Subject: Robot to collect sorted waste at flat doors

We manage apartment blocks and want an indoor robot that calls at each door for kitchen waste and other waste, in two separate bins under a self-opening lid. We expect to buy 200 a year. It is a mid-priced product: cost counts, but so does how it looks and behaves in a corridor.

Each bin should hold at least 75 litres and 15 kg, in ordinary refuse bags. The opening should be no higher than 1.1 m. The lid should open within 5 seconds. Residents must also be able to open and shut it by hand, with the power on or off, with no more than 40 N, and it must not trap fingers. Cleaners take full bins out without tools and without lifting them high. A bin must stay put when someone tugs its rim with 40 N. Bags leak, and the liquid must not reach the electrics.

The robot must stay within 800 x 600 mm on plan, lid open or shut, and turn on the spot in a lift car 1.0 m wide. Empty, it may weigh 70 kg. It should reach 0.7 m/s, cross 8 mm door sills and 30 mm lift gaps, and hold itself on our 1:12 ramps if power fails. A caretaker must still be able to wheel a dead robot away. It has to notice people, feet and stairs, and needs emergency stops that work without software.

It works 8 hours between charges on a 24 V supply, drawing 110 W on average, and recharges overnight. Our docks give 5 A at 29.2 V through two sprung contacts, 88 and 112 mm above the floor.

**Design reasoning**

## What the corridor asks

The pieces come to about 63 kg empty, without cables. With 30 kg of waste I calculate with 93 kg, before any ballast.

- **Ramp 1:12:** 93 × 9.81 / 12 = 76 N. On two 140 mm tyres that is 76 × 0.07 / 2 = 2.7 N m each.
- **Sill of 8 mm:** a 75 mm castor needs √(37.5² − 29.5²) / 29.5 = 0.78 of its load as push. The nose pair carries about 250 N, so about 200 N.
- **Gap of 30 mm:** the same sum gives 0.44 × 250 = 110 N.
- **Energy:** 8 h × 110 W = 880 Wh.

## Bare bins, and wheels that keep their grip

The bins stand side by side along the direction of travel, and their own faces are the robot's outer wall. Each is 321 x 389 x 778 mm, about 114,000 mm² inside × 775 mm = 88 litres.

| Choice | Alternative | Why it loses |
|---|---|---|
| Open-fronted bins | Top-loading cabinet | A 778 mm bin would have to rise its own height, its rim to 1.78 m; here it rises 35 mm and comes forward |
| Drive wheels at mid-length | Driven axle under one end, 252 mm from the middle | The far corner sweeps a 1.23 m circle; mine sweeps about 0.8 m |
| Rockers | Rigid base | A nose castor on an 8 mm sill lifts the axle 4 mm, and the tyres lose the floor |
| Rockers | Sprung drive wheels | Springs set for 410 N laden take 66% of the empty weight off the castors |
| Lid pushed through a magnet and a slip sleeve | Actuator pinned to the lid | 400 N × 79 mm = 32 N m, or 460 N on the bins' rear rims, and no hand can move it |

Each side has two rockers, pivoted 150 mm before and behind the axle. The front one carries the hub motor and the nose castor. The rear one carries the tail castor and rests on the front one, through a rubber buffer above the axle. Levers of 102 and 252 mm put 40% of the body's weight on the tyres at any load; with the motors' own weight it is about 45%.

## Drive and brakes

The hub motors give 4.8 N m rated and 9.6 N m peak, without a reducer. Peak push is 2 × 9.6 / 0.07 = 274 N. At a friction of 0.6 the laden tyres grip with about 0.6 × 410 = 246 N. Each axle carries 205 N, 61 mm out from its clamp: 12.5 N m, or about 43 MPa at its flat.

The spring-applied brakes hold 4 N m each against the ramp's 2.7. On the level they stop 93 kg from 0.8 m/s in 0.26 m. Down the ramp that takes 0.32 × 93 / (114 − 76) = 0.78 m, so the robot must descend more slowly. A latching lever under the skirt frees each one without power.

## A lid that yields to a hand

An upright actuator lifts a crosshead on a miniature rail, and a 145 mm link pushes the lid. A stroke of 91 mm at 22 mm/s opens it to 90° in 4.1 s. The lid's weight, about 6 N m, needs 6 / 0.079 = 76 N. The actuator gives 400 N, and the sleeve passes 180 N.

The crosshead only stands on the rod's 45 N magnet, so a hand lifts it off. Pushed shut, the acetal sleeve slips down the rod at 180 N; the next homing stroke draws it out again. A 40 N damped gas spring carries about half the lid's weight near the bottom.

Closing torque is therefore 3.5 N m from the magnet and 3 from the weight: 6.5 / 0.473 = 14 N at the front edge. It rises toward the hinge, so a safety contact edge runs there and reverses the actuator.

## Leaks, and bins that stay put

The bins stand in a drip tray. Its rim is 14.5 mm high at the front and 32 mm at the rear, so an overflow leaves outside the robot. A 5 mm rubber sill on the deck guards the openings above the electronics.

A 140 N magnet holds each bin 391 mm above its foot. At the rim, 781 mm up, that resists a forward pull of up to 140 × 391 / 781 = 70 N.

## Frame

A 6 mm steel plate carries pivots and units. Twelve posts carry a 5 mm aluminium deck and the rear frame of 25 x 2 mm tube. A 75 N pull at the hinge, 712 mm above the uprights' lowest rivet-nut holes, puts about 26 MPa in the two tubes there.

## Making 200 a year

| Pieces | Material | Process, and what it asks |
|---|---|---|
| Bins | HDPE | Rotational moulding; even 3 mm wall, and rings that accept 1% scatter |
| Rim rings, lid bars | PP, ABS | Injection moulding; drafted walls, and barbs formed by shut-offs |
| Skirt, tray, rear cover, liner, lid skins | ABS | Thermoforming, then trimming; round corners |
| Housing cap | ABS | Routed from 12 mm sheet |
| Rear frame | S235 | Sawn and laser cut, welded, coated |
| Bottom plate, shelves, brackets, battery box | S235 | Laser cut; bends where needed |
| Deck, lid backing plate | Aluminium 5052 | Laser cut |
| Rockers, pivot blocks, hinges, clevis | Aluminium 6061 | Milled |
| Crosshead | S235 | Milled |
| Pins, link rod | Stainless 303 | Turned; pins ground |
| Collars, slip sleeve, charge block | Acetal | Milled or turned |
| Charge contacts | Brass | Milled, nickel plated |
| Gasket | Foam | Die cut |
| Circuit boards | FR4 | Assembled, reflowed |

The rings are handed, so they need two moulds for 200 pieces each. I accept that for the snap fit that holds the bag.

## Bought units and cables

I buy the hub motors, castors, actuator, rail, gas spring, driver, computer, sensors and battery. The battery holds 25.6 V × 40 Ah = 1,024 Wh, or 9.3 h at 110 W.

Two laser scanners, five ultrasonic sensors and a depth camera watch the way. Four flank sensors look for feet and stairs, two cliff sensors look down at the tail, and contact strips cover both end flats. Two stop buttons open two relays in series and drop the brakes.

Cables rise through two deck bushings into the rear housing. Those to the lid loop beside the hinge, and those to the wheels have slack for the rockers.

## Assembly and service

The bottom plate gets its rockers, electronics and posts first, then deck, skirt and rear frame. The lid drive follows, then the bench-built lid, liner, battery, tray and rear cover. For service, bins and tray come out forward and the battery lifts out through the deck.

## Check against the brief

| Target | Verdict |
|---|---|
| 75 litres a bin | Met: about 88 |
| 15 kg a bin | To be tested: the tray's front rim under lasting load |
| Ordinary bags | To be tested: the hold of the rings' barbs |
| Opening at 1.1 m | Met: 1.0 m |
| Lid in 5 s | Met: 4.1 s |
| Hand force 40 N | Estimated 14 N up, and (180 × 0.079 − 3 + 4.7) / 0.473 = 34 N down, with 4.7 N m for the gasket; to be tested |
| No trapped fingers | Missed: up to 200 N where the safety edge begins. The edge must reach every place where measured closing forces could hurt a finger, along the sides and between hinge and bins; where it takes the gasket's place, more smell may escape. Over the bins it needs more room than the 0.2 mm that it has above the housing, or a bin that stands a little high trips it at each closing |
| Bins out without tools | Met: 35 mm lift |
| 40 N tug | To be tested: up to 70 N forward while the disc lies flat on its magnet; less if the bin tilts or is pulled sideways |
| Leaks kept from electrics | To be tested with more than the 0.1 litre that a bay holds round its bin |
| 800 x 600 mm | Met: about 720 x 537 with a loose bag cuff and the lid open |
| Turn in 1.0 m | Met: about 0.8 m with the lid shut, 0.87 m with it open |
| 70 kg | To be weighed: the pieces come to about 63 kg, which leaves under 7 kg for cables, ballast and the wider base together |
| 0.7 m/s | Met: 11.3 rad/s × 0.07 m = 0.79 |
| Hold on 1:12 | Met: 4 N m against 2.7, or 2.9 with 7 kg of ballast |
| 8 mm sill | To be tested. With only the nose bin full, the push needed from rest and the tyres' grip are both about 205 N, so the robot should roll at it. If it can't restart against a sill, it needs larger nose castors |
| 30 mm gap | Met, driven straight across: about 115 N with only the nose bin full, against a grip of about 205 N. It mustn't turn or change direction there, as a swivelling castor's 25 mm tread can drop in |
| Wheel away when dead | Met on the level: brake levers. Laden, it pulls with 76 N on the ramp and needs about 200 N at a sill, so full bins must come out first, and the push that remains be measured |
| People, feet, stairs | To be tested. In reverse, the cliff sensors see a stair about 0.11 m before the castors reach it, but the brakes need 0.26 m from full speed, so the reversing speed must be cut |
| Stops without software | Met: each button's contacts open both relays' coil circuits |
| 8 h at 110 W, 24 V | Met when new: 9.3 h. Below 880 / 1,024 = 86% of its capacity the battery must be replaced |
| Dock, overnight | Met: strips at 88 and 112 mm; 34 Ah / 5 A = 7 h |
| Mid price | Not costed: it needs suppliers' prices and your price limit. Looks and noise are still to be judged in a corridor |

One weak spot that I don't accept: empty and with the lid open, the robot tips rearward at an estimated 75 N on the rim. Anyone who leans on it can push harder, so it needs steel ballast low under the bins' fronts, and a base that reaches as far back as the open lid, with the wheels on that side further out. Even 7 kg of ballast, all that the weight limit could allow, adds only 69 × 0.35 / 1.0 = 24 N when it lies 0.35 m before the line over which the robot tips. A tipping calculation must show that both together are enough within 70 kg.

Weak spots that stay open:
- With both motors at peak the battery gives about 34.5 A through a 30 A fuse, so I set the driver to end the peak after 2 s. The fuse's time curve must allow repeated peaks.
- The lid's motor bridge runs near 100 °C at the current at which the sleeve slips. It needs a check against its rating, and more copper or a sleeve set to slip at a lower force if that is exceeded.
- The lid closes only on very soft foam, which takes 4.7 of the 6.5 N m; its stiffness and the rod magnet's real pull need checking on the first article.

I haven't drawn the ballast, the wider base or the longer safety edge yet, so the model below lacks all three. Each of them holds up its release.

design.py (build123d, millimetres) builds the pieces and their assembly, and ends with product, the parts list, where each made piece names the folder of its shop programs. Its other words: bodies: what moves as one, the first standing still; joins: how the copies of a body hold; joints: a tree, each at 0 in the pose drawn; after: joints that move first; holds_by: the pair that keeps a setting, or hand, or load; stops: copies that meet at the end of a range; loops: pins that close a linkage; followers: pushed along until they touch; rolls: how it runs on the floor; cables: drawn only; order: each copy with the way it comes from, and how far; show: about six seconds of the product at work; along: threaded on before the wire is fixed; bends: pressed aside as the other moves; carries: the load of its use; yearly: how many are made in a year; spec: the ratings, loads, sizes and flows of such a product; drives: what moves each axis; tools: tool points with their payload. Part 1 of 5:

FILE: design.py
"""Two-bin garbage collection robot. It drives along x, nose to +x, and shows its bins to -y."""
import math
from functools import cache

from build123d import *


# ---- Base shell: heights are from the floor, insets from the tray's edge
BASE_L, BASE_W, BASE_R, BASE_BOW = 688, 476, 95, 2800
SKIRT_Z, SHOULDER_Z, WAIST_Z, TRAY_Z = 52, 154, 168, 216
SKIRT_INSET, WAIST_INSET, SKIRT_WALL, SKIRT_DRAFT, SEAM = 1, 17, 3, 1.5, 0.5
TRAY_H, TRAY_WALL, TRAY_DRAFT, TRAY_PLAY = 14.5, 2.5, 3, 1.5
TRAY_BACK, TRAY_TRIM, TRAY_BACK_R = 182, 8, 88  # the tray ends before the rear frame and draws out forward
TERRACE_Y = 50  # from here back the rim is as high as the divider, so a full bay spills outside the robot
TRAY_SCREW_Z, BAY_BACK = 238, 3  # a level screw in each bay's rear wall, above the spill line, and room for its head
DIVIDER_H, DIVIDER_W, DIVIDER_RAMP = 32, 104, 10
SCAN_Z, SCAN_SLOT_H, SCAN_SLOT_W, SCAN_SLOT_R = 194, 14, 280, 25  # a scanner's slot across nose and tail
SHELL_SCREW_Y, SHELL_SCREW_Z, SHELL_HOLE = 62, 92, 5  # two M4 screws in each end
SONAR_HOLE, SONAR_Z, SONAR_Y = 19, 132, 116  # three ahead and two behind
BUMPER, BUMPER_Z, BUMPER_LEAD_Y = (260, 20, 10), 65, 84  # a contact strip across the whole flat of nose and tail, 8 proud of all else there
LENS_D, LENS_PITCH, LENS_Z = 12, 25, 100  # depth camera
SWITCH_HOLE, SWITCH_Y, SWITCH_Z = 22.2, -84, 130  # main switch in the tail
CONTACT_Z, CONTACT_PITCH, CONTACT_STUDS, LUG_SPACER_L = 100, 24, 36, 5  # charging strips in the tail
CHARGE_BLOCK, CHARGE_SCREWS, CONTACT, CONTACT_SINK, CONTACT_EDGE_R = (86, 44, 8), 72, (56, 10, 10), 5, 2  # the block lies inside the skirt, and the strips stand 2 proud of it
CONTACT_SLOT_W, CONTACT_PLAY, LUG_SPACER_D, LUG_TURN = 72, 0.3, 8, 30

# ---- Bins, rings and bags: the right one, from the robot's middle
BIN_X, BIN_Y = (9, 330), (-225, 164)
BIN_CORNERS = (48, 82, 80, 75)  # front inner, front outer, rear outer, rear inner
BIN_H, BIN_WALL, BIN_FOOT_R = 778, 3, 12
TRAY_SPARE = 0.25  # the formed tray comes out so much thicker
BIN_Z = TRAY_Z + TRAY_WALL + TRAY_SPARE
HAND_HOLE, HAND_HOLE_R, HAND_HOLE_Z = (90, 30), 8, 923
BEAD_Z, BEAD_OUT, BEAD_CREST, BEAD_LEAD = 762, 1, 4, 20  # a bead round the bin, hidden by the ring, with a lead-in of 20 degrees
NECK_IN, NECK_H = 2, 6  # a neck under the bead takes the ring's barbs
RIM_Z, RING_H, RING_WALL, RING_DRAFT = 1000, 40, 2.5, 1
RING_OUT, RING_IN = 6, 10  # the ring's lower edges, outside and inside the bin's outer face; its groove leaves the bin 2 mm each way, for the moulder's 1%
BARB_W, BARB_CATCH, BARB_DRAFT = 5, 2.2, 0.6  # four barbs pinch the bag under the bead, and still catch by 0.6 on a bin 1% small
SHUT_OFF = 3  # the lean of faces on which a mould's halves shut
BIN_MAGNET, STRIKER_D = (25, 8), 32  # holds each bin to the liner against 50 N at its rim
BAG_FILM = 0.2
# Cuff of each bag: how far its folds stand out at the outer side, its hem (x, depth under the rim), and whether it is tucked into the hand hole
BAG_CUFFS = {
    "right": (6, [(0, 92), (55, 104), (110, 104), (135, 92), (205, 94), (240, 100), (300, 104), (370, 96)], True),
    "left": (26, [(0, 80), (50, 104), (110, 116), (170, 118), (230, 134), (290, 160), (330, 215), (370, 250)], False),
}

# ---- Rear housing
HOUSE_X, HOUSE_Y, HOUSE_R, HOUSE_FLARE, HOUSE_WALL = 342, (60, 226), 105, 3, 3
HOUSE_Z = TRAY_Z + DIVIDER_H + SEAM
APRON_Y = 158  # behind the tray the cover reaches down to the deck
LINER_SEAL, LINER_SEAL_BITE = (3, 10), 1  # a rubber lip on the liner presses on the tray, and leads what runs down into the bays
CAP_T, CAP_EDGE_R, CAP_PLAY, CAP_TIP_Y, CAP_PILOT = 12, 2, 1.5, 112, (3.3, 9.5)
CAP_Z = RIM_Z - CAP_T
LINER_Y, LINER_R, LINER_X, LINER_NOSE_R, LINER_WING, LINER_TIP_Y = 179, 83, (84, 252), 9, 22, 131
LINK_SLOT_Y, LINK_SLOT_W = (141, 208), 18
GUARD_T, GUARD_LEDGE, GUARD_SLIT = 1.5, 5, 3  # slit rubber keeps fingers out of the link's slot
LINER_SCREW_Z, COVER_SCREW_Z = (280, 610, 930), (310, 640, 900)
STOP_HOLE, STOP_Z, STOP_TURN, STOP_PAD = 16.2, 860, 35, (28, 0.5, 50)  # a stop button on a flat pad on each rear corner
SPEAKER_AT, GRILLE_PITCH, GRILLE_HOLE = (200, 800), 7, 3.5
LID_CABLE_X, COVER_PORT, GROMMET_HOLE = -165, (-222, 960), 8

# ---- Lid: drawn shut, heights from its rim
LID_X, LID_Y, LID_R, LID_BOW = 339, (-240, 230), 85, 2600
LID_Z, LID_H, LID_EDGE_R, LID_WALL, LID_DRAFT = 1006, 50, 34, 2.5, 3
LID_FLANGE, DISH_H, DISH_SLOPE, DISH_R, DISH_WALL = 27, 28, 15, 12, 2.7
LID_BLOCK, LID_BLOCK_GAP, LID_BLOCK_TURN = (8, 40, 8), 1, 2.4  # the outer skin stands on the inner one's flange, bonded round eight blocks
LAND_Y, LAND_R, LAND_BLEND = 232, 102, 40  # the rim widens to a round land about the hinge
GASKET_INSET, GASKET_W, GASKET_T = 5, 16, 8  # a quarter of it is squeezed when shut
GASKET_SEAM = (305, 185)  # in each rear corner it butts on the strip that runs along the hinge
EDGE_T, EDGE_LEAD, EDGE_LEAD_HOLE = 5.8, (-140, 213), 4.5  # that strip is a safety contact edge, whose lead passes the inner skin
BAR_X, BAR_W, BAR_L, BAR_H, BAR_FOOT, BAR_T, BAR_WALL, BAR_DRAFT = 166, 32, 292, 46, 70, 9, 2.5, 1.5
BAR_SCREW_Y, BAR_WELL, BAR_BOSS, BAR_SEAT_T, BAR_BOSS_DRAFT = 126, 8.4, 12, 3, 1  # a screw in each foot
FILL_SENSOR_Y, LID_GROMMET_HOLE, BAR_CABLE_HOLE = -104, 10, 15
HINGE_Y, HINGE_Z, LID_OPEN, LID_MOST = 233, 992, 67, 90
ARM_X, ARM_W, ARM_POST_Y, ARM_TOE_Y, KNUCKLE_R, ARM_SCREWS = 41, 34, (168, 192), 177, 8, 18
CLEVIS_W, CLEVIS_Y, CLEVIS_SCREWS, LID_PIN = 20, (137, 169), 18, (153, 1009)
BACKING_T, BACKING_X, BACKING_Y, BACKING_WINDOW = 5, 190, (-150, 194), (284, 232, -10)
BOND = 0.1  # film of adhesive on the inner skin
FLANGE_Z, BACKING_Z = DISH_WALL + BOND, DISH_H + DISH_WALL + BOND

# ---- Rear frame
TUBE, TUBE_WALL, UPRIGHT_X, FRAME_T, VENT_D = 25, 2, 120, 5, 4
FRAME_Y = 195.5  # the liner bears on the heads of rivet nuts in the uprights
BOSS_D, BOSS_THREAD = 12, 11  # welded on the uprights, for the rear cover and the tray
RIB_T, RIB_Z, RIB_TIP_Y, WING_SCREW_TURN = 8, (340, 840), 168, 50  # two ribs back each wing of the cover, the upper one just under its stop button
FOOT_L, FOOT_Y, FOOT_T, FOOT_BOLTS, FOOT_BOLT_Y, FOOT_HOLE = 88, (178, 208), 12, 64, 192, 7
TRUNK_X, TRUNK_Y, TRUNK_HOLE, TRUNK_D, AERIAL_TRUNK_D = 186, 191, 20, 14, 6
STAY_L, STAY_W, STAY_Z = 46, 16, 500  # a bar on each upright takes the weight of a trunk
CAP_SCREW_X, CAP_SCREW_Y, CAP_SCREW_HOLE = (92, 205), 198, 5
HEAD_L, HEAD_NOTCH = 480, (16, 16)
CROSS_RAIL_Z, SPINE_W, SPINE_TOP_W, SPINE_SHOULDER_Z, SPINE_WINDOW = 460, 96, 156, 930, (46, 102)
HINGE_W, HINGE_SLOT, HINGE_FOOT_Z, HINGE_SLOT_Z, HINGE_SCREWS, HINGE_SCREW_Z = 62, 36.5, 954, 981, 36, 970
HINGE_DOWELS, HINGE_DOWEL_Z, HINGE_LEAD, DOWEL = 48, 960, 1, (4, 12)
HINGE_PIN_D, LINK_PIN_D, PIN_PLAY, BUSH_PRESS = 8, 6, 0.03, 0.04
E_CLIPS = {5: (11, 0.7), 6: (12, 0.7), 10: (20, 1.2)}  # DIN 6799, by groove: diameter and thickness

# ---- Lid drive: an upright actuator pushes a guided crosshead, and this a link. Between rod and crosshead a magnet gives upward, and a slip sleeve downward
ACTUATOR_Y, ACTUATOR_Z, ACTUATOR_RET, ROD_MAGNET = 164, 510, 205, (12, 5)
ACTUATOR_TUBE, ACTUATOR_ROD, ACTUATOR_MOTOR, ACTUATOR_OFF, ACTUATOR_EYE = 26, 16, 32, 34, 22
COLLAR_Z, COLLAR_W, COLLAR_T, COLLAR_PLAY, COLLAR_SCREWS, COLLAR_THREAD = 686, 40, 12, 0.2, 26, 12.5  # holds the actuator upright
GUIDE_Z, GUIDE_PLAY = 807, 0.4  # a second collar guides sleeve and gas spring
SLEEVE_D, SLEEVE_L, SLEEVE_BORE, SLEEVE_GRIP, SLEEVE_SLIP, SLEEVE_SLIT = 22, 126, 16.05, 16, 90.8, (2, 30)  # it grips the rod's tip, and can slip the lid's whole swing
SLEEVE_HEAD, SLEEVE_FLAT, SLEEVE_SCREWS, SLEEVE_SEAT = (32, 14), 11.5, 23, (8.5, 6)  # two screws draw its slit head shut; a flat clears the gas spring
DISC_STACK = (4.2, 8, 1.85)  # bore, diameter and fitted height of the four disc springs under each of these
GAS_AT, GAS_L, GAS_STROKE, GAS_TUBE, GAS_ROD, GAS_STUD = (9, 20), 190, 60, (15, 125), 6, (5, 10)  # a gas spring under the crosshead, from the actuator's axis
SHUT_SENSOR, SHUT_SENSOR_AT, SHUT_SENSOR_GAP = (8, 45), (-11, 21), 1  # it switches at 1.5, when the lid's edge has risen 3
LINK_L, LINK_D, LINK_NUT_AT, LINK_THREAD = 145, 12, 20, 16
FORK_GAP, FORK_LEAD = 9.3, 0.8  # takes the ball of an M6 rod end
CROSSHEAD_W, CROSSHEAD_D, CROSSHEAD_TOP, CROSSHEAD_FOOT, CROSSHEAD_SLOT, CARRIAGE_DROP = 34, 36.5, 10, 34, 22, 17
LID_STOP_AT, LID_STOP, LID_STOP_SEAT = (11.5, 23), (6, 28), 10.3  # two pins in the crosshead meet the head plate when the lid stands past its balance
RAIL_L, RAIL_Z, RAIL_PITCH, RAIL_H, CARRIAGE_HOLES = 146, 893, 40, 16, (25, 20)  # miniature rail 15
EAR_H, EAR_HOLE, EARS_W = 24, 6.1, 33  # welded, then drilled in line

PLATE_Z, PLATE_T, PLATE_INSET, PLATE_END, DECK_T, DECK_INSET = 69, 6, 8, 332, 5, 22.5
EDGE_BREAK = 0.3  # on the cut edges of bottom plate and battery box that a hand meets under the skirt; drawn square
FLOOR_Z, DECK_Z = PLATE_Z + PLATE_T, TRAY_Z - DECK_T
DECK_OPENING, DECK_WINDOW, DECK_WINDOW_AT = (500, 164), (140, 60), (160, 130)  # under the tray: battery, fuses and plugs
DECK_LIP, DECK_LIP_Y = (560, 5, 5), 175  # a rubber sill between the rear housing and the deck's openings
POST_FLATS, POST_H, POST_THREAD, END_POST = 17, DECK_Z - FLOOR_Z, 17, (290, 62)
WHEEL_D, WHEEL_W, WHEEL_Y, AXLE_D, AXLE_FLAT, AXLE_END = 140, 45, 198, 15, 6, 87  # 5.5 inch hub motor
AXLE_Z, BRAKE_D, WHEEL_ROOM = WHEEL_D / 2, 87, 8
CASTOR_X, CASTOR_Y, CASTOR_ROOM, CASTOR_PAD, CASTOR_PAD_T = 252, 150, 74, (84, 76), 8
# Each side has two rockers: the carrier bears the hub motor and the nose castor; the tail rocker bears the tail castor, and rests on the carrier by a rubber buffer.
# The body stands on their four pivots, and about 45% of the weight is on the tyres, laden or empty
CARRIER_T, CARRIER_STEM, CARRIER_BEAM, CARRIER_KNEE, AXLE_SCREWS, AXLE_CAP_T = 26, 48, (91, 126), (180, 204), 32, 8
CARRIER_SEAT, CARRIER_NECK_Z, TAIL_TIP, TAIL_ARM_H, TAIL_WAIST = (16, 92), 80, 12, 16, (100, 120)
PIVOT_X, PIVOT_Z, PIVOT_D, PIVOT_BORE, BUFFER_X = 150, 110, 12, 14, 54
PIVOT_BLOCK, PIVOT_SLOT, PIVOT_BASE, PIVOT_SCREWS, PIVOT_LEAD = (44, 53, 49), 28.4, 12, (28, 41), 1
DOWEL_SLOT_L, DOWEL_SLOT_PLAY, DOWEL_SLOT_DEPTH = 6, 0.03, 7  # one dowel places a pivot block; the other only clocks it, in a slot
SHELF_X, SHELF_Y, SHELF_T, SHELF_SPACER_L = (-238, -42), (88, 171), 5, 60  # a shelf over each tail rocker carries the driver or the control board
SHELF_SCREWS = [(-185, 97), (-74, 97), (-74, 162), (-165, 162)]
SHEET_T, BEND_R = 2, 2
BATTERY, BATTERY_Z, STRAP_X, STRAP = (300, 150, 140), 48, 100, (25, 1.5)
BOX_L, BOX_W, BOX_HANGERS, BOX_FLANGES, BOX_LIP, BOX_SCREWS = 301, 170, 108, 218, (120, 18), (84, 198)
BRACKET_W, BRACKET_FOOT, BRACKET_H, BRACKET_SCREWS, BRACKET_SCREW_AT, BRACKET_SLOT = 30, 28, 38, 16, 19, (8.5, 4.5)  # the slots take up the skirt's length, and are tightened from below
CAMERA, CAMERA_X, CAMERA_SCREWS, CAMERA_BRACKET_W, CAMERA_BRACKET_H = (25, 90, 25), 311, 45, 60, 35
SCANNER_X, SCANNER_SCREWS = 287, 46
DRIVER, DRIVER_AT, DRIVER_SCREWS = (150, 97, 31), (-160, -130), (140, 70)
COMPUTER, COMPUTER_AT, COMPUTER_SCREWS = (110, 150, 48), (218, 0), (80, 138)
LIGHT, LIGHT_X, LIGHT_Y = (80, 12, 12), 135, 134
RANGE_SENSOR, RANGE_LENS_D, PLATE_PORT, PLATE_PORT_D = (24, 20, 16), 6, (166, 205), 10
FLANK_AT, FLANK_DROP, FLANK_TILT, FLANK_SCREWS = (123, 188), 29, 8, 16  # four hang on brackets below the skirt's edge, and look out sideways for feet and stairs
CLIFF_Y, CLIFF_Z = 105, 63  # two inside the skirt's tail look down; at the nose the camera does

# ---- Boards: their sockets are placed from the board's middle
BOARD_T, BOARD_MARGIN, BOARD_CORNER_R = 1.6, 5, 3
POWER_BOARD, POWER_AT = (120, 150), (-217, 0)
POWER_SOCKETS = {"battery": (49, 50), "driver": (3, -62), "brakes": (11, -28), "charger": (-51, 54), "bumpers": (-53, 40), "stop": (-24, 36), "link": (-53, -8), "switch": (-51, -52), "computer": (-22, -66)}
CONTROL_BOARD, CONTROL_AT = (100, 76), (-165, 130)
CONTROL_SOCKETS = {"link": (-44, 0), "actuator": (-22, 32), "fill": (6, 32), "lid shut": (26, 32), "sonars": (44, 12), "computer": (44, -12), "lights": (20, -32), "driver": (-22, -32)}


# ======== Catalogue units
CASTOR_D = 75  # wheel diameter
CASTOR_W = 25  # tread width
CASTOR_H = 100  # total height, floor to plate top
CASTOR_PL = 77  # plate length
CASTOR_PW = 67  # plate width
CASTOR_PT = 2.5  # plate thickness
CASTOR_HX = 61.5  # bolt holes apart, along the plate's length
CASTOR_HY = 51.5  # bolt holes apart, along its width
CASTOR_HOLE = 8.2  # bolt hole
CASTOR_OFF = 30  # axle behind the swivel axis
CASTOR_HUB = 32  # hub length, between the fork's legs
CASTOR_AXLE = 8  # axle bolt
CASTOR_T = 2.5  # fork sheet thickness
CASTOR_RACE = 50  # diameter of the swivel bearing
CASTOR_RH = 9  # height of the swivel bearing


def make_castor_plate():
    with BuildPart() as plate:
        with Locations((0, 0, -CASTOR_PT / 2)):
            Box(CASTOR_PL, CASTOR_PW, CASTOR_PT)
        fillet(plate.edges().filter_by(Axis.Z), 2.5 * CASTOR_PT)
        with GridLocations(CASTOR_HX, CASTOR_HY, 2, 2):
            Hole(CASTOR_HOLE / 2)
        with Locations((0, 0, -CASTOR_PT)):  # upper ball race
            Cone(0.36 * CASTOR_RACE, 0.46 * CASTOR_RACE, 0.45 * CASTOR_RH, rotation=(180, 0, 0), align=(Align.CENTER, Align.CENTER, Align.MIN))
        floor = CASTOR_PT + CASTOR_RH + CASTOR_T
        with Locations((0, 0, -floor / 2 - 0.2)):  # king pin, riveted under the fork
            Cylinder(CASTOR_AXLE / 2 + 1, floor + 0.4 - CASTOR_PT)
        with Locations((0, 0, -floor - 0.2)):
            Cone(0.8 * CASTOR_AXLE + 1, 0.6 * CASTOR_AXLE, 0.3 * CASTOR_AXLE, rotation=(180, 0, 0), align=(Align.CENTER, Align.CENTER, Align.MIN))
        Cylinder(0.8 * CASTOR_AXLE, CASTOR_PT, mode=Mode.SUBTRACT)  # the pin's head lies sunk in the plate
    return plate.part


def make_castor_fork():
    top, axle = -CASTOR_PT - CASTOR_RH, CASTOR_D / 2 - CASTOR_H
    with BuildPart() as fork:
        with BuildSketch(Plane.YZ):  # bent sheet: a crown and two legs
            with Locations((0, top - CASTOR_H)):
                RectangleRounded(CASTOR_HUB + 2 * CASTOR_T, 2 * CASTOR_H, 2.5 * CASTOR_T)
                RectangleRounded(CASTOR_HUB, 2 * CASTOR_H - 2 * CASTOR_T, 1.5 * CASTOR_T, mode=Mode.SUBTRACT)
        extrude(amount=2 * CASTOR_D, both=True)
        with BuildSketch(Plane.XZ):  # outline from the side
            with Locations((-CASTOR_OFF, axle)):
                Circle(1.3 * CASTOR_AXLE)
            with Locations((0, top - CASTOR_RH / 2)):
                Rectangle(CASTOR_RACE, CASTOR_RH)
            make_hull()
        extrude(amount=CASTOR_D, both=True, mode=Mode.INTERSECT)
        with Locations((0, 0, top)):  # lower ball race
            Cone(CASTOR_RACE / 2, 0.46 * CASTOR_RACE, 0.5 * CASTOR_RH, align=(Align.CENTER, Align.CENTER, Align.MIN))
        with Locations((0, 0, top)):
            Cylinder(CASTOR_AXLE / 2 + 1.1, 3 * CASTOR_RH, mode=Mode.SUBTRACT)
        with Locations(Location((-CASTOR_OFF, 0, axle), (90, 0, 0))):
            Cylinder(CASTOR_AXLE / 2, CASTOR_HUB + 2 * CASTOR_T + 1.6 * CASTOR_AXLE)
        for side in (-1, 1):  # bolt head and nut
            with BuildSketch(Plane((-CASTOR_OFF, side * (CASTOR_HUB / 2 + CASTOR_T), axle), (1, 0, 0), (0, side, 0))):
                RegularPolygon(0.8 * CASTOR_AXLE, 6, major_radius=False)
            extrude(amount=0.65 * CASTOR_AXLE)
    return fork.part


def make_castor_wheel():
    with BuildPart() as wheel:
        with Locations(Location((-CASTOR_OFF, 0, CASTOR_D / 2 - CASTOR_H), (90, 0, 0))):
            Cylinder(CASTOR_D / 2, CASTOR_W)
        fillet(wheel.edges().filter_by(GeomType.CIRCLE), 0.16 * CASTOR_W)
        for side in (-1, 1):
            with Locations(Location((-CASTOR_OFF, side * CASTOR_W / 2, CASTOR_D / 2 - CASTOR_H), (90, 0, 0))):
                Cylinder(0.38 * CASTOR_D, 0.06 * CASTOR_W, mode=Mode.SUBTRACT)  # the rim lies in from the tread
                Cylinder(0.33 * CASTOR_D, 0.6 * CASTOR_W, mode=Mode.SUBTRACT)
        with Locations(Location((-CASTOR_OFF, 0, CASTOR_D / 2 - CASTOR_H), (90, 0, 0))):
            Cylinder(0.9 * CASTOR_AXLE + 2, CASTOR_HUB - 0.4)
            Cylinder(CASTOR_AXLE / 2 + 0.1, 2 * CASTOR_HUB, mode=Mode.SUBTRACT)
    return wheel.part


ROD_END_D = 6  # bore in the ball (H7)
ROD_END_TH = 6  # thread
ROD_END_PITCH = 1  # thread pitch
ROD_END_B = 9  # ball width
ROD_END_C = 6.75  # eye width
ROD_END_HEAD = 20  # eye diameter
ROD_END_BALL = 12.7  # ball diameter
ROD_END_H = 36  # ball's centre to the end of the stud
ROD_END_TL = 22  # thread length


def make_rod_end_body():
    with BuildPart() as body:
        with Locations(Location((0, 0, 0), (90, 0, 0))):
            Cylinder(ROD_END_HEAD / 2, ROD_END_C)
        fillet(body.edges().filter_by(GeomType.CIRCLE), ROD_END_C * 0.15)
        with BuildSketch(Plane.XZ):  # half of the neck and stud, turned about z
            with BuildLine():
                Polyline((0, -ROD_END_BALL / 4 - ROD_END_HEAD / 4), (ROD_END_TH * 0.58, -ROD_END_BALL / 4 - ROD_END_HEAD / 4), (ROD_END_TH * 0.56, -ROD_END_HEAD / 2 - ROD_END_PITCH), (ROD_END_TH / 2, ROD_END_TL - ROD_END_H), (ROD_END_TH / 2, ROD_END_PITCH - ROD_END_H), (ROD_END_TH / 2 - ROD_END_PITCH * 0.7, -ROD_END_H), (0, -ROD_END_H), close=True)
            make_face()
        revolve(axis=Axis.Z)
        with Locations(Location((0, ROD_END_C / 2, 0), (90, 0, 0)), Location((0, -ROD_END_C / 2, 0), (90, 0, 0))):
            Cylinder(ROD_END_BALL * 0.35 + ROD_END_HEAD * 0.15, ROD_END_C * 0.1, mode=Mode.SUBTRACT)  # the race lies a little below the eye's faces
        Sphere(ROD_END_BALL / 2 + 0.03, mode=Mode.SUBTRACT)
    return body.part


def make_rod_end_ball():
    with BuildPart() as ball:
        Sphere(ROD_END_BALL / 2)
        Box(ROD_END_BALL, ROD_END_B, ROD_END_BALL, mode=Mode.INTERSECT)
        with Locations(Location((0, 0, 0), (90, 0, 0))):
            Cylinder(ROD_END_D / 2, ROD_END_B, mode=Mode.SUBTRACT)
    return ball.part


BOARD_SPACER_M = 3  # both threads, major diameter
BOARD_SPACER_PITCH = 0.5  # thread pitch
BOARD_SPACER_L = 10  # length of the hexagon, the height that it gives
BOARD_SPACER_STUD = 6  # stud length
BOARD_SPACER_AF = 5.5  # width across flats
BOARD_SPACER_DEPTH = 6  # female thread depth


def make_board_spacer_standoff():
    up, down = (Align.CENTER, Align.CENTER, Align.MIN), (Align.CENTER, Align.CENTER, Align.MAX)
    with BuildPart() as standoff:
        Cylinder(0.59 * BOARD_SPACER_AF, BOARD_SPACER_L, align=up)
        chamfer(standoff.edges().filter_by(GeomType.CIRCLE), 0.08 * BOARD_SPACER_AF)  # turned ends, which cut the hexagon's corners
        with BuildSketch():
            RegularPolygon(BOARD_SPACER_AF / 2, 6, major_radius=False, rotation=30)
        extrude(amount=BOARD_SPACER_L, mode=Mode.INTERSECT)
        with Locations((0, 0, BOARD_SPACER_L)):
            Cylinder(BOARD_SPACER_M / 2, BOARD_SPACER_DEPTH, align=down, mode=Mode.SUBTRACT)  # female thread, at its major diameter
        Cylinder(BOARD_SPACER_M / 2 - 0.65 * BOARD_SPACER_PITCH, 1.5 * BOARD_SPACER_PITCH, align=down)  # undercut
        with Locations((0, 0, -1.5 * BOARD_SPACER_PITCH)):
            Cylinder(BOARD_SPACER_M / 2, BOARD_SPACER_STUD - 1.5 * BOARD_SPACER_PITCH, align=down)  # stud
        chamfer(standoff.edges().group_by(Axis.Z)[0], 0.6 * BOARD_SPACER_PITCH)
    return standoff.part


MAIN_SWITCH_BARREL = 22  # barrel thread, major diameter
MAIN_SWITCH_HEAD = 25  # head diameter
MAIN_SWITCH_HEAD_H = 2.2  # head height
MAIN_SWITCH_BUTTON = 17  # button diameter
MAIN_SWITCH_RAISE = 0.3  # how far the button stands above the head
MAIN_SWITCH_TRAVEL = 3  # button travel
MAIN_SWITCH_THREAD_L = 16  # threaded length behind the panel's front
MAIN_SWITCH_DEPTH = 30  # depth behind the panel's front, without the tabs
MAIN_SWITCH_TABS = [[-5.5, 0], [0, 0], [5.5, 0]]  # tabs' places, x and y
MAIN_SWITCH_TAB_L = 7  # tab length
MAIN_SWITCH_NUT = 25  # nut across flats
MAIN_SWITCH_PANEL = 2  # panel thickness for which the nut is drawn
MAIN_SWITCH_RING = []  # diameter of the light ring, on lit sizes


def make_main_switch_body():
    with BuildPart() as body:
        with Locations((0, 0, MAIN_SWITCH_HEAD_H / 2)):
            Cylinder(MAIN_SWITCH_HEAD / 2, MAIN_SWITCH_HEAD_H)
        chamfer(body.edges().sort_by(Axis.Z)[-1], 0.8)
        with Locations((0, 0, -MAIN_SWITCH_THREAD_L / 2)):
            Cylinder(MAIN_SWITCH_BARREL / 2, MAIN_SWITCH_THREAD_L)
        with Locations((0, 0, -MAIN_SWITCH_DEPTH / 2)):
            Cylinder(MAIN_SWITCH_BARREL / 2 - 1, MAIN_SWITCH_DEPTH)  # plastic switch block
        with Locations(*[(x, y, -MAIN_SWITCH_DEPTH - MAIN_SWITCH_TAB_L / 2) for x, y in MAIN_SWITCH_TABS]):
            Box(0.5, 2.2 if MAIN_SWITCH_BARREL < 14 else 2.8, MAIN_SWITCH_TAB_L)
        with Locations(*[Location((x, y, -MAIN_SWITCH_DEPTH - MAIN_SWITCH_TAB_L + 2), (0, 90, 0)) for x, y in MAIN_SWITCH_TABS]):
            Cylinder(0.6, 1, mode=Mode.SUBTRACT)
        for ring in MAIN_SWITCH_RING:  # light ring round the button
            with Locations((0, 0, MAIN_SWITCH_HEAD_H)):
                Cylinder(ring / 2, 0.5, mode=Mode.SUBTRACT)
        with Locations((0, 0, MAIN_SWITCH_HEAD_H - 2.6 - MAIN_SWITCH_TRAVEL)):
            Cylinder(MAIN_SWITCH_BUTTON / 2 + 0.1, 9, align=(Align.CENTER, Align.CENTER, Align.MIN), mode=Mode.SUBTRACT)
    return body.part


def make_main_switch_button():
    with BuildPart() as button:
        with Locations((0, 0, MAIN_SWITCH_HEAD_H - 2.5)):
            Cylinder(MAIN_SWITCH_BUTTON / 2, 2.5 + MAIN_SWITCH_RAISE, align=(Align.CENTER, Align.CENTER, Align.MIN))
        fillet(button.edges().sort_by(Axis.Z)[-1], 0.25)
    return button.part


def make_main_switch_nut():
    with BuildPart() as nut:
        with BuildSketch(Plane.XY.offset(-MAIN_SWITCH_PANEL)):
            RegularPolygon(MAIN_SWITCH_NUT / 2, 6, major_radius=False)
            Circle(MAIN_SWITCH_BARREL / 2 + 0.04, mode=Mode.SUBTRACT)
        extrude(amount=-3)
    return nut.part


STOP_BUTTON_D = 16  # threaded body in the hole
STOP_BUTTON_COLLAR = 20  # collar diameter
STOP_BUTTON_COLLAR_H = 5  # collar height
STOP_BUTTON_HEAD = 30  # mushroom head diameter
STOP_BUTTON_HEAD_H = 14  # head height
STOP_BUTTON_RISE = 27  # head's top above the panel
STOP_BUTTON_TRAVEL = 4  # travel to the latch
STOP_BUTTON_PANEL = 3  # panel thickness that it is drawn for
STOP_BUTTON_MAX_PANEL = 3.5  # thickest panel
STOP_BUTTON_NUT = 20  # fixing ring diameter
STOP_BUTTON_NUT_H = 4  # fixing ring height
STOP_BUTTON_DEEP = 22  # depth behind the panel's front, without solder tabs
STOP_BUTTON_BLOCK_W = 8.8  # width of one contact block
STOP_BUTTON_BLOCK_L = 17.8  # length of the contact blocks
STOP_BUTTON_BLOCKS = 2  # contact blocks side by side
STOP_BUTTON_TERM_W = 2.8  # solder tab's width
STOP_BUTTON_TERM_T = 0.5  # solder tab's thickness
STOP_BUTTON_TERM_L = 6  # solder tab's length


def make_stop_button_body():
    with BuildPart() as body:
        Cylinder(STOP_BUTTON_COLLAR / 2, STOP_BUTTON_COLLAR_H, align=(Align.CENTER, Align.CENTER, Align.MIN))
        fillet(body.edges().group_by(Axis.Z)[-1], 1.2)
        Cylinder(STOP_BUTTON_D / 2, STOP_BUTTON_MAX_PANEL + STOP_BUTTON_NUT_H + 2, rotation=(180, 0, 0), align=(Align.CENTER, Align.CENTER, Align.MIN))
        with Locations((0, 0, STOP_BUTTON_COLLAR_H)):
            Cylinder(0.41 * STOP_BUTTON_D + 0.15, 2 * STOP_BUTTON_TRAVEL + 2, mode=Mode.SUBTRACT)  # the head's stem slides here
    return body.part


def make_stop_button_head():
    with BuildPart() as head:
        with Locations((0, 0, STOP_BUTTON_RISE - STOP_BUTTON_HEAD_H / 2)):
            Cylinder(STOP_BUTTON_HEAD / 2, STOP_BUTTON_HEAD_H)
        fillet(head.edges().group_by(Axis.Z)[-1], 0.5 * STOP_BUTTON_HEAD_H)
        fillet(head.edges().group_by(Axis.Z)[0], 1.5)
        with Locations((0, 0, STOP_BUTTON_COLLAR_H - 0.8)):
            Cylinder(0.41 * STOP_BUTTON_D, STOP_BUTTON_RISE - STOP_BUTTON_COLLAR_H - 2, align=(Align.CENTER, Align.CENTER, Align.MIN))
        with BuildSketch(Plane.XY.offset(STOP_BUTTON_RISE)):  # arrows that show the way to turn
            for a in (0, 120, 240):
                SlotArc(CenterArc((0, 0), 0.19 * STOP_BUTTON_HEAD, a, 60), 0.035 * STOP_BUTTON_HEAD)
                with Locations(Location((0.19 * STOP_BUTTON_HEAD * math.cos(math.radians(a)), 0.19 * STOP_BUTTON_HEAD * math.sin(math.radians(a)), 0), (0, 0, a + 30))):
                    RegularPolygon(0.07 * STOP_BUTTON_HEAD, 3)
        extrude(amount=-0.7, mode=Mode.SUBTRACT)
    return head.part


def make_stop_button_nut():
    with BuildPart() as nut:
        with Locations((0, 0, -STOP_BUTTON_PANEL - STOP_BUTTON_NUT_H / 2)):
            Cylinder(STOP_BUTTON_NUT / 2, STOP_BUTTON_NUT_H)
            with PolarLocations(STOP_BUTTON_NUT / 2, 12):
                Cylinder(0.05 * STOP_BUTTON_NUT, STOP_BUTTON_NUT_H, mode=Mode.SUBTRACT)
            Cylinder(STOP_BUTTON_D / 2, STOP_BUTTON_NUT_H, mode=Mode.SUBTRACT)
    return nut.part


def make_stop_button_contacts():
    top = -STOP_BUTTON_MAX_PANEL - STOP_BUTTON_NUT_H - 2
    with BuildPart() as contacts:
        with Locations((0, 0, top - 3)):
            Box(STOP_BUTTON_COLLAR, STOP_BUTTON_COLLAR, 6)  # coupling on the body's end
        fillet(contacts.edges().filter_by(Axis.Z), 2)
        with Locations((0, 0, (top - 6 - STOP_BUTTON_DEEP) / 2)):
            with GridLocations(STOP_BUTTON_BLOCK_W, 0, STOP_BUTTON_BLOCKS, 1):
                Box(STOP_BUTTON_BLOCK_W - 0.3, STOP_BUTTON_BLOCK_L, STOP_BUTTON_DEEP + top - 6)
        with Locations((0, 0, -STOP_BUTTON_DEEP - STOP_BUTTON_TERM_L / 2)):
            with GridLocations(STOP_BUTTON_BLOCK_W, STOP_BUTTON_BLOCK_L - 1.6 * STOP_BUTTON_TERM_W, STOP_BUTTON_BLOCKS, 2):
                Box(STOP_BUTTON_TERM_W, STOP_BUTTON_TERM_T, STOP_BUTTON_TERM_L)
    return contacts.part


RIVET_NUT_D = 4  # thread
RIVET_NUT_HOLE = 6  # hole in the sheet, which the body swells to fill
RIVET_NUT_HEAD = 9  # head diameter
RIVET_NUT_HT = 1  # head thickness
RIVET_NUT_BEHIND = 8  # depth behind the sheet's front face, once set
RIVET_NUT_TL = 4.5  # threaded length, at the far end
RIVET_NUT_NECK = 4.7  # bore of the thin-walled neck
RIVET_NUT_GRIP = 2  # sheet thickness for which it is drawn


def make_rivet_nut():
    """As set: its neck has folded to a collar behind the sheet."""
    with BuildPart() as nut:
        Cylinder(RIVET_NUT_HEAD / 2, RIVET_NUT_HT, align=(Align.CENTER, Align.CENTER, Align.MIN))
        Cylinder(RIVET_NUT_HOLE / 2, RIVET_NUT_BEHIND, align=(Align.CENTER, Align.CENTER, Align.MAX))
        chamfer(nut.faces().sort_by(Axis.Z)[0].edges(), 0.4)
        with Locations((0, 0, -RIVET_NUT_GRIP)):
            Cylinder(1.35 * RIVET_NUT_HOLE / 2, 1.2, align=(Align.CENTER, Align.CENTER, Align.MAX))
        Hole(RIVET_NUT_D / 2)
        with Locations((0, 0, RIVET_NUT_TL - RIVET_NUT_BEHIND)):
            Cylinder(RIVET_NUT_NECK / 2, RIVET_NUT_BEHIND, align=(Align.CENTER, Align.CENTER, Align.MIN), mode=Mode.SUBTRACT)
    return nut.part


CABLE_TIE_W = 3.6  # strap width
CABLE_TIE_T = 1.2  # strap thickness
CABLE_TIE_HEAD_L = 6.4  # head length, along the strap
CABLE_TIE_HEAD_W = 8.8  # width over all, across the head or its screw eye
CABLE_TIE_HEAD_H = 4.6  # head height, outward from the bundle
CABLE_TIE_HOLE = 4.4  # screw hole in the eye
CABLE_TIE_EYE_T = 1.8  # thickness of the eye


def cable_tie(bundle):
    """Closed round a bundle that runs along y; its screw eye lies at -z, with its back to -x."""
    r = bundle / 2
    with BuildPart(mode=Mode.PRIVATE) as tie:
        with Locations((-r - CABLE_TIE_T / 2, 0, -r - CABLE_TIE_HEAD_H / 2)):
            Box(CABLE_TIE_HEAD_L, CABLE_TIE_HEAD_W, CABLE_TIE_HEAD_H)
            fillet(tie.edges().filter_by(Axis.Z), CABLE_TIE_HEAD_L / 5)
            fillet(tie.faces().sort_by(Axis.Z)[0].edges(), CABLE_TIE_T / 3)
            Box(CABLE_TIE_T * 2, CABLE_TIE_W + 0.6, CABLE_TIE_HEAD_H, mode=Mode.SUBTRACT)  # the slot for the tail
            Box(CABLE_TIE_T, CABLE_TIE_W, CABLE_TIE_HEAD_H)  # the tail, cut flush
        with BuildSketch(Plane.XZ):  # the strap leaves the head sideways and comes back down into it
            Circle(r + CABLE_TIE_T)
            with Locations((-(r + CABLE_TIE_T) / 2, -(r + CABLE_TIE_T) / 2)):
                Rectangle(r + CABLE_TIE_T, r + CABLE_TIE_T)
            Circle(r, mode=Mode.SUBTRACT)
            with Locations((-r / 2, -r / 2)):
                Rectangle(r, r, mode=Mode.SUBTRACT)
        extrude(amount=CABLE_TIE_W / 2, both=True)
        with BuildSketch(Plane((-r - CABLE_TIE_T / 2 - CABLE_TIE_HEAD_L / 2, 0, -r - CABLE_TIE_HEAD_H - CABLE_TIE_HOLE), (0, 1, 0), (1, 0, 0))):
            Circle(CABLE_TIE_HOLE)
            with Locations((0, CABLE_TIE_HOLE / 2 + 0.5)):
                Rectangle(1.4 * CABLE_TIE_HOLE, CABLE_TIE_HOLE + 1)
            Circle(CABLE_TIE_HOLE / 2, mode=Mode.SUBTRACT)
        extrude(amount=CABLE_TIE_EYE_T)
    return tie.part


LID_PLUG_HOLE = 12  # hole in the panel
LID_PLUG_HEAD = 15.5  # head diameter
LID_PLUG_TALL = 1.5  # head height above the panel
LID_PLUG_CROWN = 0.3  # how much of that is domed
LID_PLUG_DEEP = 9.5  # depth behind the panel's front
LID_PLUG_PANEL_MIN = 0.8  # thinnest panel
LID_PLUG_PANEL_MAX = 3.2  # thickest panel
LID_PLUG_WALL = 1.08  # finger thickness
LID_PLUG_FINGERS = 4  # fingers


def make_lid_plug():
    ball = (LID_PLUG_HEAD ** 2 / 4 + LID_PLUG_CROWN ** 2) / (2 * LID_PLUG_CROWN)
    shank, barb = LID_PLUG_HOLE / 2 - 0.05, LID_PLUG_HOLE / 2 + 0.2 + LID_PLUG_HOLE * 0.01
    with BuildPart() as plug:
        with Locations((0, 0, LID_PLUG_TALL / 2)):
            Cylinder(LID_PLUG_HEAD / 2, LID_PLUG_TALL)
        with Locations((0, 0, LID_PLUG_TALL - ball)):
            Sphere(ball, mode=Mode.INTERSECT)  # the head's crown
        with Locations((0, 0, -LID_PLUG_DEEP / 2)):
            Cylinder(shank - 0.5, LID_PLUG_DEEP)
        with Locations((0, 0, -LID_PLUG_PANEL_MIN / 4)):
            Cylinder(shank, LID_PLUG_PANEL_MIN / 2)
        with Locations((0, 0, -(LID_PLUG_PANEL_MIN / 2 + LID_PLUG_PANEL_MAX + 0.6) / 2)):
            Cone(barb, shank, LID_PLUG_PANEL_MAX + 0.6 - LID_PLUG_PANEL_MIN / 2)  # long ramp: wedges behind thin and thick panels
        with Locations((0, 0, -(LID_PLUG_PANEL_MAX + 0.6 + LID_PLUG_DEEP) / 2)):
            Cone(shank - 0.5, barb, LID_PLUG_DEEP - LID_PLUG_PANEL_MAX - 0.6)
        with Locations((0, 0, -LID_PLUG_DEEP / 2)):
            Cylinder(shank - LID_PLUG_WALL, LID_PLUG_DEEP, mode=Mode.SUBTRACT)
        with Locations((0, 0, -LID_PLUG_DEEP / 2 - 0.4)):
            with PolarLocations(LID_PLUG_HOLE / 2, LID_PLUG_FINGERS):
                Box(LID_PLUG_HOLE * 0.5, 0.8 + LID_PLUG_HOLE * 0.06, LID_PLUG_DEEP - 0.8, mode=Mode.SUBTRACT)  # slots between the fingers
    return plug.part


LUG_HOLE = 4.3  # hole in the ring
LUG_B = 8.5  # ring's outer diameter
LUG_T = 0.8  # ring thickness
LUG_F = 7.8  # from the stud's axis to the sleeve
LUG_H = 10.5  # sleeve length
LUG_BARREL = 4.0  # barrel's outer diameter; its bore is BARREL - 2 T
LUG_BARRELL = 4.8  # barrel length
LUG_SLEEVE = 4.9  # sleeve diameter before crimping


def make_lug_terminal():
    with BuildPart() as terminal:
        with BuildSketch():
            Circle(LUG_B / 2)
            with Locations((LUG_F / 2 - 0.1, 0)):
                Rectangle(LUG_F - 0.2, 0.85 * LUG_BARREL)  # the neck, which runs into the barrel
            Circle(LUG_HOLE / 2, mode=Mode.SUBTRACT)
        extrude(amount=LUG_T)
        with BuildSketch(Plane.YZ.offset(LUG_F - 0.8)):
            with Locations((0, LUG_BARREL / 2)):
                Circle(LUG_BARREL / 2)
                Circle(LUG_BARREL / 2 - LUG_T, mode=Mode.SUBTRACT)
        extrude(amount=LUG_BARRELL)
    return terminal.part


def make_lug_sleeve():
    with BuildPart() as sleeve:
        with BuildSketch(Plane.YZ.offset(LUG_F)):
            with Locations((0, LUG_BARREL / 2)):
                Circle(LUG_SLEEVE / 2)
                Circle(LUG_BARREL / 2 + 0.03, mode=Mode.SUBTRACT)
        extrude(amount=LUG_H)
        fillet(sleeve.edges().filter_by(GeomType.CIRCLE).group_by(Axis.X)[-1].sort_by(SortBy.RADIUS)[-1], 0.2)
    return sleeve.part


SPRING_WASHER_OD = 7.6  # outer diameter, greatest
SPRING_WASHER_S = 0.9  # thickness, pressed flat
SPRING_WASHER_B = 1.5  # width of the section


def make_terminal_washer():
    with BuildPart() as washer:
        Cylinder(SPRING_WASHER_OD / 2, SPRING_WASHER_S, align=(Align.CENTER, Align.CENTER, Align.MIN))
        Cylinder(SPRING_WASHER_OD / 2 - SPRING_WASHER_B, 3 * SPRING_WASHER_S, mode=Mode.SUBTRACT)
        with Locations(Location((SPRING_WASHER_OD / 2, 0, SPRING_WASHER_S / 2), (30, 0, 0))):  # the slanting split
            Box(SPRING_WASHER_OD / 2, 0.12 * SPRING_WASHER_B + 0.1, 4 * SPRING_WASHER_S, mode=Mode.SUBTRACT)
    return washer.part


BUFFER_D = 20  # diameter at the product
BUFFER_D2 = 16.8  # diameter at the floor
BUFFER_H = 10  # height of the foot, without the stud
BUFFER_STUD = 6  # stud thread: M
BUFFER_L = 15  # stud length
BUFFER_PLATE = 1.5  # plate thickness


def make_buffer_stud():
    with BuildPart() as stud:
        with Locations((0, 0, BUFFER_L / 2)):
            Cylinder(BUFFER_STUD / 2, BUFFER_L)
        chamfer(stud.edges().group_by(Axis.Z)[-1], BUFFER_STUD * 0.1)
        with Locations((0, 0, -BUFFER_PLATE / 2)):
            Cylinder(BUFFER_D / 2 - 1, BUFFER_PLATE)
    return stud.part


def make_buffer_foot():
    with BuildPart() as foot:
        with Locations((0, 0, -BUFFER_H / 2)):
            Cone(BUFFER_D2 / 2, BUFFER_D / 2, BUFFER_H)
        fillet(foot.edges().group_by(Axis.Z)[0], 0.06 * BUFFER_D)
        with Locations((0, 0, -BUFFER_PLATE / 2)):
            Cylinder(BUFFER_D / 2 - 1, BUFFER_PLATE, mode=Mode.SUBTRACT)  # rubber reaches round the plate's edge
    return foot.part


# ======== Outlines
def plan(xs, ys, corners, bows=(0, 0, 0, 0), inset=0):
    """A round-cornered outline. Corners run anticlockwise from the front left; bows are the radii of the front, right, rear and left sides, 0 for a straight one."""
    x0, x1, y0, y1 = xs[0] + inset, xs[1] - inset, ys[0] + inset, ys[1] - inset
    spare = [20 if bow else 0 for bow in bows]
    with BuildSketch(mode=Mode.PRIVATE) as outline:
        with Locations((x0 - spare[3], y0 - spare[0])):
            Rectangle(x1 - x0 + spare[1] + spare[3], y1 - y0 + spare[0] + spare[2], align=(Align.MIN, Align.MIN))
        for bow, centre in zip(bows, ((0, ys[0] + bows[0]), (xs[1] - bows[1], 0), (0, ys[1] - bows[2]), (xs[0] + bows[3], 0))):
            if bow:
                with Locations(Location(centre, 45)):
                    Circle(bow - inset, mode=Mode.INTERSECT)
        for corner, radius in zip(((x0, y0), (x1, y0), (x1, y1), (x0, y1)), corners):
            fillet(outline.vertices().sort_by_distance(corner)[0], radius - inset)
    return outline.sketch


def base_plan(inset=0):
    return plan((-BASE_L / 2, BASE_L / 2), (-BASE_W / 2, BASE_W / 2), [BASE_R] * 4, (BASE_BOW, 0, BASE_BOW, 0), inset)


def bin_plan(inset=0, deeper=0):
    return plan(BIN_X, (BIN_Y[0], BIN_Y[1] + deeper), BIN_CORNERS, (BASE_BOW - BASE_W / 2 - BIN_Y[0], 0, 0, 0), inset)


def lid_plan(inset=0):
    return plan((-LID_X, LID_X), LID_Y, [LID_R] * 4, [LID_BOW] * 4, inset)


def house_plan(inset=0, front=HOUSE_Y[0]):
    """The rear housing from above; its sides flare toward the bins."""
    side, rear = HOUSE_X - inset / math.cos(math.radians(HOUSE_FLARE)), HOUSE_Y[1] - inset
    wide, narrow = side - rise(front - HOUSE_Y[0], HOUSE_FLARE), side - rise(rear - HOUSE_Y[0], HOUSE_FLARE)
    with BuildSketch(mode=Mode.PRIVATE) as outline:
        Polygon((-wide, front), (wide, front), (narrow, rear), (-narrow, rear), align=None)
        fillet(outline.vertices().group_by(Axis.Y)[-1], HOUSE_R - inset)
    return outline.sketch


def rise(run, degrees):
    return run * math.tan(math.radians(degrees))


def both(*points):
    """The points, and their mirror images across x = 0."""
    return [(side * p[0], *p[1:]) for p in points for side in (-1, 1)]


def at_height(z, sketch):
    return Pos(0, 0, z) * sketch


def top_edges(part):
    return part.faces().sort_by(Axis.Z)[-1].edges()


def is_crease(part, edge):
    """True where two faces meet at an angle."""
    normals = [face.normal_at(edge @ 0.5) for face in part.faces() if any(edge.is_same(e) for e in face.edges())]
    return len(normals) == 2 and normals[0].dot(normals[1]) < 0.9


def end_wall(side, y=0, z=SKIRT_Z):
    """A place on the outside of the skirt's nose (1) or tail (-1); its z points out and its y up."""
    lean = math.radians(SKIRT_DRAFT)
    x = BASE_L / 2 - SKIRT_INSET - rise(z - SKIRT_Z, SKIRT_DRAFT)
    return Plane((side * x, y, z), x_dir=(0, side, 0), z_dir=(side * math.cos(lean), 0, math.sin(lean))).location


# ======== Base shell
SONARS = [(1, -SONAR_Y), (1, 0), (1, SONAR_Y), (-1, -SONAR_Y), (-1, SONAR_Y)]
SHELL_SCREWS = [(side, y) for side in (1, -1) for y in (-SHELL_SCREW_Y, SHELL_SCREW_Y)]
SKIRT_SLOTS = [  # side, distance of the cutter's path from the middle, height, width
    *[(side, BASE_L / 2 - WAIST_INSET + SCAN_SLOT_R / 2, SCAN_Z, SCAN_SLOT_W) for side in (1, -1)],
    *[(-1, BASE_L / 2 - SKIRT_INSET + SCAN_SLOT_R / 2, CONTACT_Z + k * CONTACT_PITCH / 2, CONTACT_SLOT_W) for k in (-1, 1)],
]
SKIRT_TOP, CHARGE = TRAY_Z - SEAM, end_wall(-1, 0, CONTACT_Z)

SKIRT_HOLES = [
    *[(end_wall(side, y, SONAR_Z), SONAR_HOLE) for side, y in SONARS],
    *[(end_wall(side, y, SHELL_SCREW_Z), SHELL_HOLE) for side, y in SHELL_SCREWS],
    *[(end_wall(side, BUMPER_LEAD_Y, BUMPER_Z), SHELL_HOLE) for side in (1, -1)],
    *[(end_wall(1, k * LENS_PITCH, LENS_Z), LENS_D) for k in (-1, 0, 1)],
    (end_wall(-1, SWITCH_Y, SWITCH_Z), SWITCH_HOLE),
    *[(end_wall(-1, y, CONTACT_Z), 4.5) for y in (-CHARGE_SCREWS / 2, CHARGE_SCREWS / 2)],
]


def skirt_body(wall=0, below=0, above=0):
    """The skirt as a solid; with a wall, the room inside it."""
    knee = wall * 0.4  # the wall's inner corners lie lower than its outer ones
    levels = [(SKIRT_Z - below, SKIRT_INSET, SKIRT_Z), (SHOULDER_Z - knee, SKIRT_INSET, SKIRT_Z), (WAIST_Z - knee, WAIST_INSET, WAIST_Z), (SKIRT_TOP + above, WAIST_INSET, WAIST_Z)]
    levels = [(z, inset + wall + rise(z - start, SKIRT_DRAFT)) for z, inset, start in levels]
    with BuildPart(mode=Mode.PRIVATE) as body:
        for (z0, inset0), (z1, inset1) in zip(levels, levels[1:]):
            extrude(at_height(z0, base_plan(inset0)), z1 - z0, taper=math.degrees(math.atan2(inset1 - inset0, z1 - z0)))
        fillet(body.edges().filter_by(Plane.XY).group_by(Axis.Z)[1], 6 - wall)
        fillet(body.edges().filter_by(Plane.XY).filter_by_position(Axis.Z, levels[2][0] - 0.1, levels[2][0] + 0.1), 3 + wall)
    return body.part


def make_skirt():
    """A sleeve round the chassis; it carries nothing but its own sensors."""
    with BuildPart() as skirt:
        add(skirt_body())
        add(skirt_body(SKIRT_WALL, 1, 1), mode=Mode.SUBTRACT)
        for side, x, z, width in SKIRT_SLOTS:
            with BuildSketch(Location((side * x, 0, z))):
                SlotOverall(width, 2 * SCAN_SLOT_R, rotation=90)
            extrude(amount=SCAN_SLOT_H / 2, both=True, mode=Mode.SUBTRACT)
        for place, d in SKIRT_HOLES:
            with Locations(place):
                Cylinder(d / 2, 4 * SKIRT_WALL, mode=Mode.SUBTRACT)
    return skirt.part


def above_ramp(start, wall):
    """Seen from the side, the air over the divider's edge, which runs down from start to the rim's height."""
    high, low = DIVIDER_H - wall, TRAY_H - wall
    knee = start - wall * math.tan(math.radians(45 - DIVIDER_RAMP / 2))
    with BuildSketch(mode=Mode.PRIVATE) as air:
        Polygon((knee - 10, high + 5), (knee - 10, high), (knee, high), (knee + rise(high - low, DIVIDER_RAMP), low), (BASE_L, low), (BASE_L, high + 5), align=None)
        fillet(air.vertices().sort_by_distance((knee, high))[0], 6 - wall)
        fillet(air.vertices().sort_by_distance((knee, low))[0], 4 + wall)
    return air.sketch


def tray_plan(inset=0):
    return plan((-BASE_L / 2, BASE_L / 2), (-BASE_W / 2, TRAY_BACK + TRAY_TRIM), (BASE_R, BASE_R, TRAY_BACK_R, TRAY_BACK_R), (BASE_BOW, 0, 0, 0), inset)


def tray_body(wall=0, below=0):
    """The tray as a solid from its underside at z = 0; with a wall, the room under it."""
    with BuildPart(mode=Mode.PRIVATE) as body:
        extrude(at_height(-below, tray_plan(wall - rise(below, TRAY_DRAFT))), DIVIDER_H - wall + below, taper=TRAY_DRAFT)
        with BuildPart(mode=Mode.PRIVATE) as air:  # over the low rim, beside the divider and before the terrace
            extrude(Plane.XZ * above_ramp(DIVIDER_W / 2, wall), BASE_W, both=True)
            extrude(Rot(0, 0, 180) * (Plane.YZ * above_ramp(-TERRACE_Y, wall)), BASE_L, both=True, mode=Mode.INTERSECT)
        add([air.part, air.part.mirror(Plane.YZ)], mode=Mode.SUBTRACT)
        with BuildPart(mode=Mode.PRIVATE) as pocket:
            extrude(at_height(TRAY_WALL - wall, bin_plan(-TRAY_PLAY - wall, BAY_BACK)), DIVIDER_H + 5, taper=-TRAY_DRAFT)
            fillet(pocket.faces().sort_by(Axis.Z)[0].edges(), 5 + wall)
        add([pocket.part, pocket.part.mirror(Plane.YZ)], mode=Mode.SUBTRACT)
        fillet([e for e in body.edges() if e.center().Z > TRAY_H - wall - 0.1 and is_crease(body.part, e)], 4 - wall)
    return body.part


TRAY_SCREW_Y = BIN_Y[1] + BAY_BACK + TRAY_PLAY + rise(TRAY_SCREW_Z - TRAY_Z - TRAY_WALL, TRAY_DRAFT)
TRAY_SCREWS = [Location(at, (90 - TRAY_DRAFT, 0, 0)) for at in both((UPRIGHT_X, TRAY_SCREW_Y, TRAY_SCREW_Z - TRAY_Z))]


def make_tray():
    """A drip pan that lies on the deck: a bay holds 0.1 litre round its bin and 1.4 without it; more runs over the low rim at the front."""
    with BuildPart() as tray:
        add(tray_body())
        add(tray_body(TRAY_WALL, 1), mode=Mode.SUBTRACT)
        split(bisect_by=Plane.XZ.offset(-TRAY_BACK))
        with Locations(*TRAY_SCREWS):
            Hole(SHELL_HOLE / 2, 2 * TRAY_WALL)
    return tray.part


# ======== Bins
def bead_profile(wall=0):
    """The corners (out from the bin's face, height) of neck and bead, from below; with a wall, of their inside."""
    neck, crest = BEAD_Z - BEAD_OUT - NECK_IN, BEAD_Z + BEAD_CREST
    steep, gentle = rise(wall, 45 / 2), rise(wall, BEAD_LEAD / 2)
    corners = [(0, neck - NECK_H - NECK_IN - steep), (-NECK_IN, neck - NECK_H - steep), (-NECK_IN, neck + steep),
               (BEAD_OUT, BEAD_Z + steep), (BEAD_OUT, crest - gentle), (0, crest + rise(BEAD_OUT, 90 - BEAD_LEAD) - gentle)]
    return [(out - wall, z) for out, z in corners]


def bin_body(wall=0, above=0):
    levels = [(-wall, wall), *bead_profile(wall), (-wall, BIN_H + above)]
    with BuildPart(mode=Mode.PRIVATE) as body:
        for (out0, z0), (out1, z1) in zip(levels, levels[1:]):
            extrude(at_height(z0, bin_plan(-out0)), z1 - z0, taper=math.degrees(math.atan2(out0 - out1, z1 - z0)))
        fillet(body.edges().group_by(Axis.Z)[0], BIN_FOOT_R - wall)
    return body.part


def hand_hole():
    with BuildSketch(mode=Mode.PRIVATE) as hole:
        with Locations((sum(BIN_X) / 2, HAND_HOLE_Z - BIN_Z)):
            RectangleRounded(*HAND_HOLE, HAND_HOLE_R)
    return Plane.XZ * hole.sketch


STRIKER_AT = (UPRIGHT_X, BIN_Y[1], LINER_SCREW_Z[1] - BIN_Z)
STRIKER_T = LINER_Y - BIN_MAGNET[1] - BIN_Y[1]


@cache
def make_orange_bin():
    with BuildPart() as right:
        add(bin_body())
        add(bin_body(BIN_WALL, 1), mode=Mode.SUBTRACT)
        extrude(hand_hole(), BASE_W, both=True, mode=Mode.SUBTRACT)
        with Locations(Location(STRIKER_AT, (-90, 0, 0))):
            Hole(4.5 / 2, 2 * BIN_WALL)
    return right.part


def make_green_bin():
    return mirror(make_orange_bin(), Plane.YZ)


def make_bin_striker():
    """The steel disc on a bin's back that its magnet draws.."""
    with BuildPart() as striker:
        Cylinder(STRIKER_D / 2, STRIKER_T, align=(Align.CENTER, Align.CENTER, Align.MIN))
        chamfer(top_edges(striker), 1)
        Hole(4 / 2)
    return striker.part


def outward(edge, position):
    """The direction out of the bin, at a place on its outline."""
    out = (edge % position).cross(Vector(0, 0, 1))
    return out if out.dot(edge @ position - Vector(sum(BIN_X) / 2, sum(BIN_Y) / 2)) > 0 else -out


def ring_body(wall=0):
    """The rim ring as a solid from its lower edge; with a wall, its groove."""
    with BuildPart(mode=Mode.PRIVATE) as body:
        extrude(bin_plan(wall - RING_OUT), RING_H - wall, taper=RING_DRAFT)
        extrude(bin_plan(RING_IN - wall), RING_H - wall, taper=-RING_DRAFT, mode=Mode.SUBTRACT)
        fillet(top_edges(body), 3.2 - wall)
    return body.part


BARB_ROOT, BARB_TIP = RING_OUT - RING_WALL, BEAD_OUT - BARB_CATCH
BARB_Z = BIN_Z + bead_profile(-BAG_FILM)[3][1] - BARB_CATCH - BAG_FILM - (RIM_Z - RING_H)
BARB_BACK = [(BARB_TIP, BARB_Z), (BARB_ROOT, BARB_Z + BARB_ROOT - BARB_TIP)]  # at 45 degrees, against the bead's underside


def at_barbs(*corners):
    """A section (out from the bin's face, height), drawn out to a barb's width, twice on each long side."""
    sides = [(edge @ along, outward(edge, along)) for edge in bin_plan().edges().sort_by(SortBy.LENGTH)[-2:] for along in (0.25, 0.75)]
    with BuildPart(mode=Mode.PRIVATE) as one:
        with BuildSketch(Plane.XZ):
            Polygon(*corners, align=None)
        extrude(amount=BARB_W, both=True)
        with BuildSketch():
            Rectangle(2 * RING_IN, BARB_W - 2 * rise(BARB_Z, SHUT_OFF))  # the barb has its width at the catch
        extrude(amount=RING_H, taper=-SHUT_OFF, mode=Mode.INTERSECT)
    with BuildPart(mode=Mode.PRIVATE) as four:
        with Locations(*[Plane(at, x_dir=out) for at, out in sides]):
            add(one.part)
    return four.part


def ring_barbs():
    return at_barbs(*BARB_BACK[::-1], (BARB_TIP, BARB_Z - 1), (BARB_ROOT, 1))
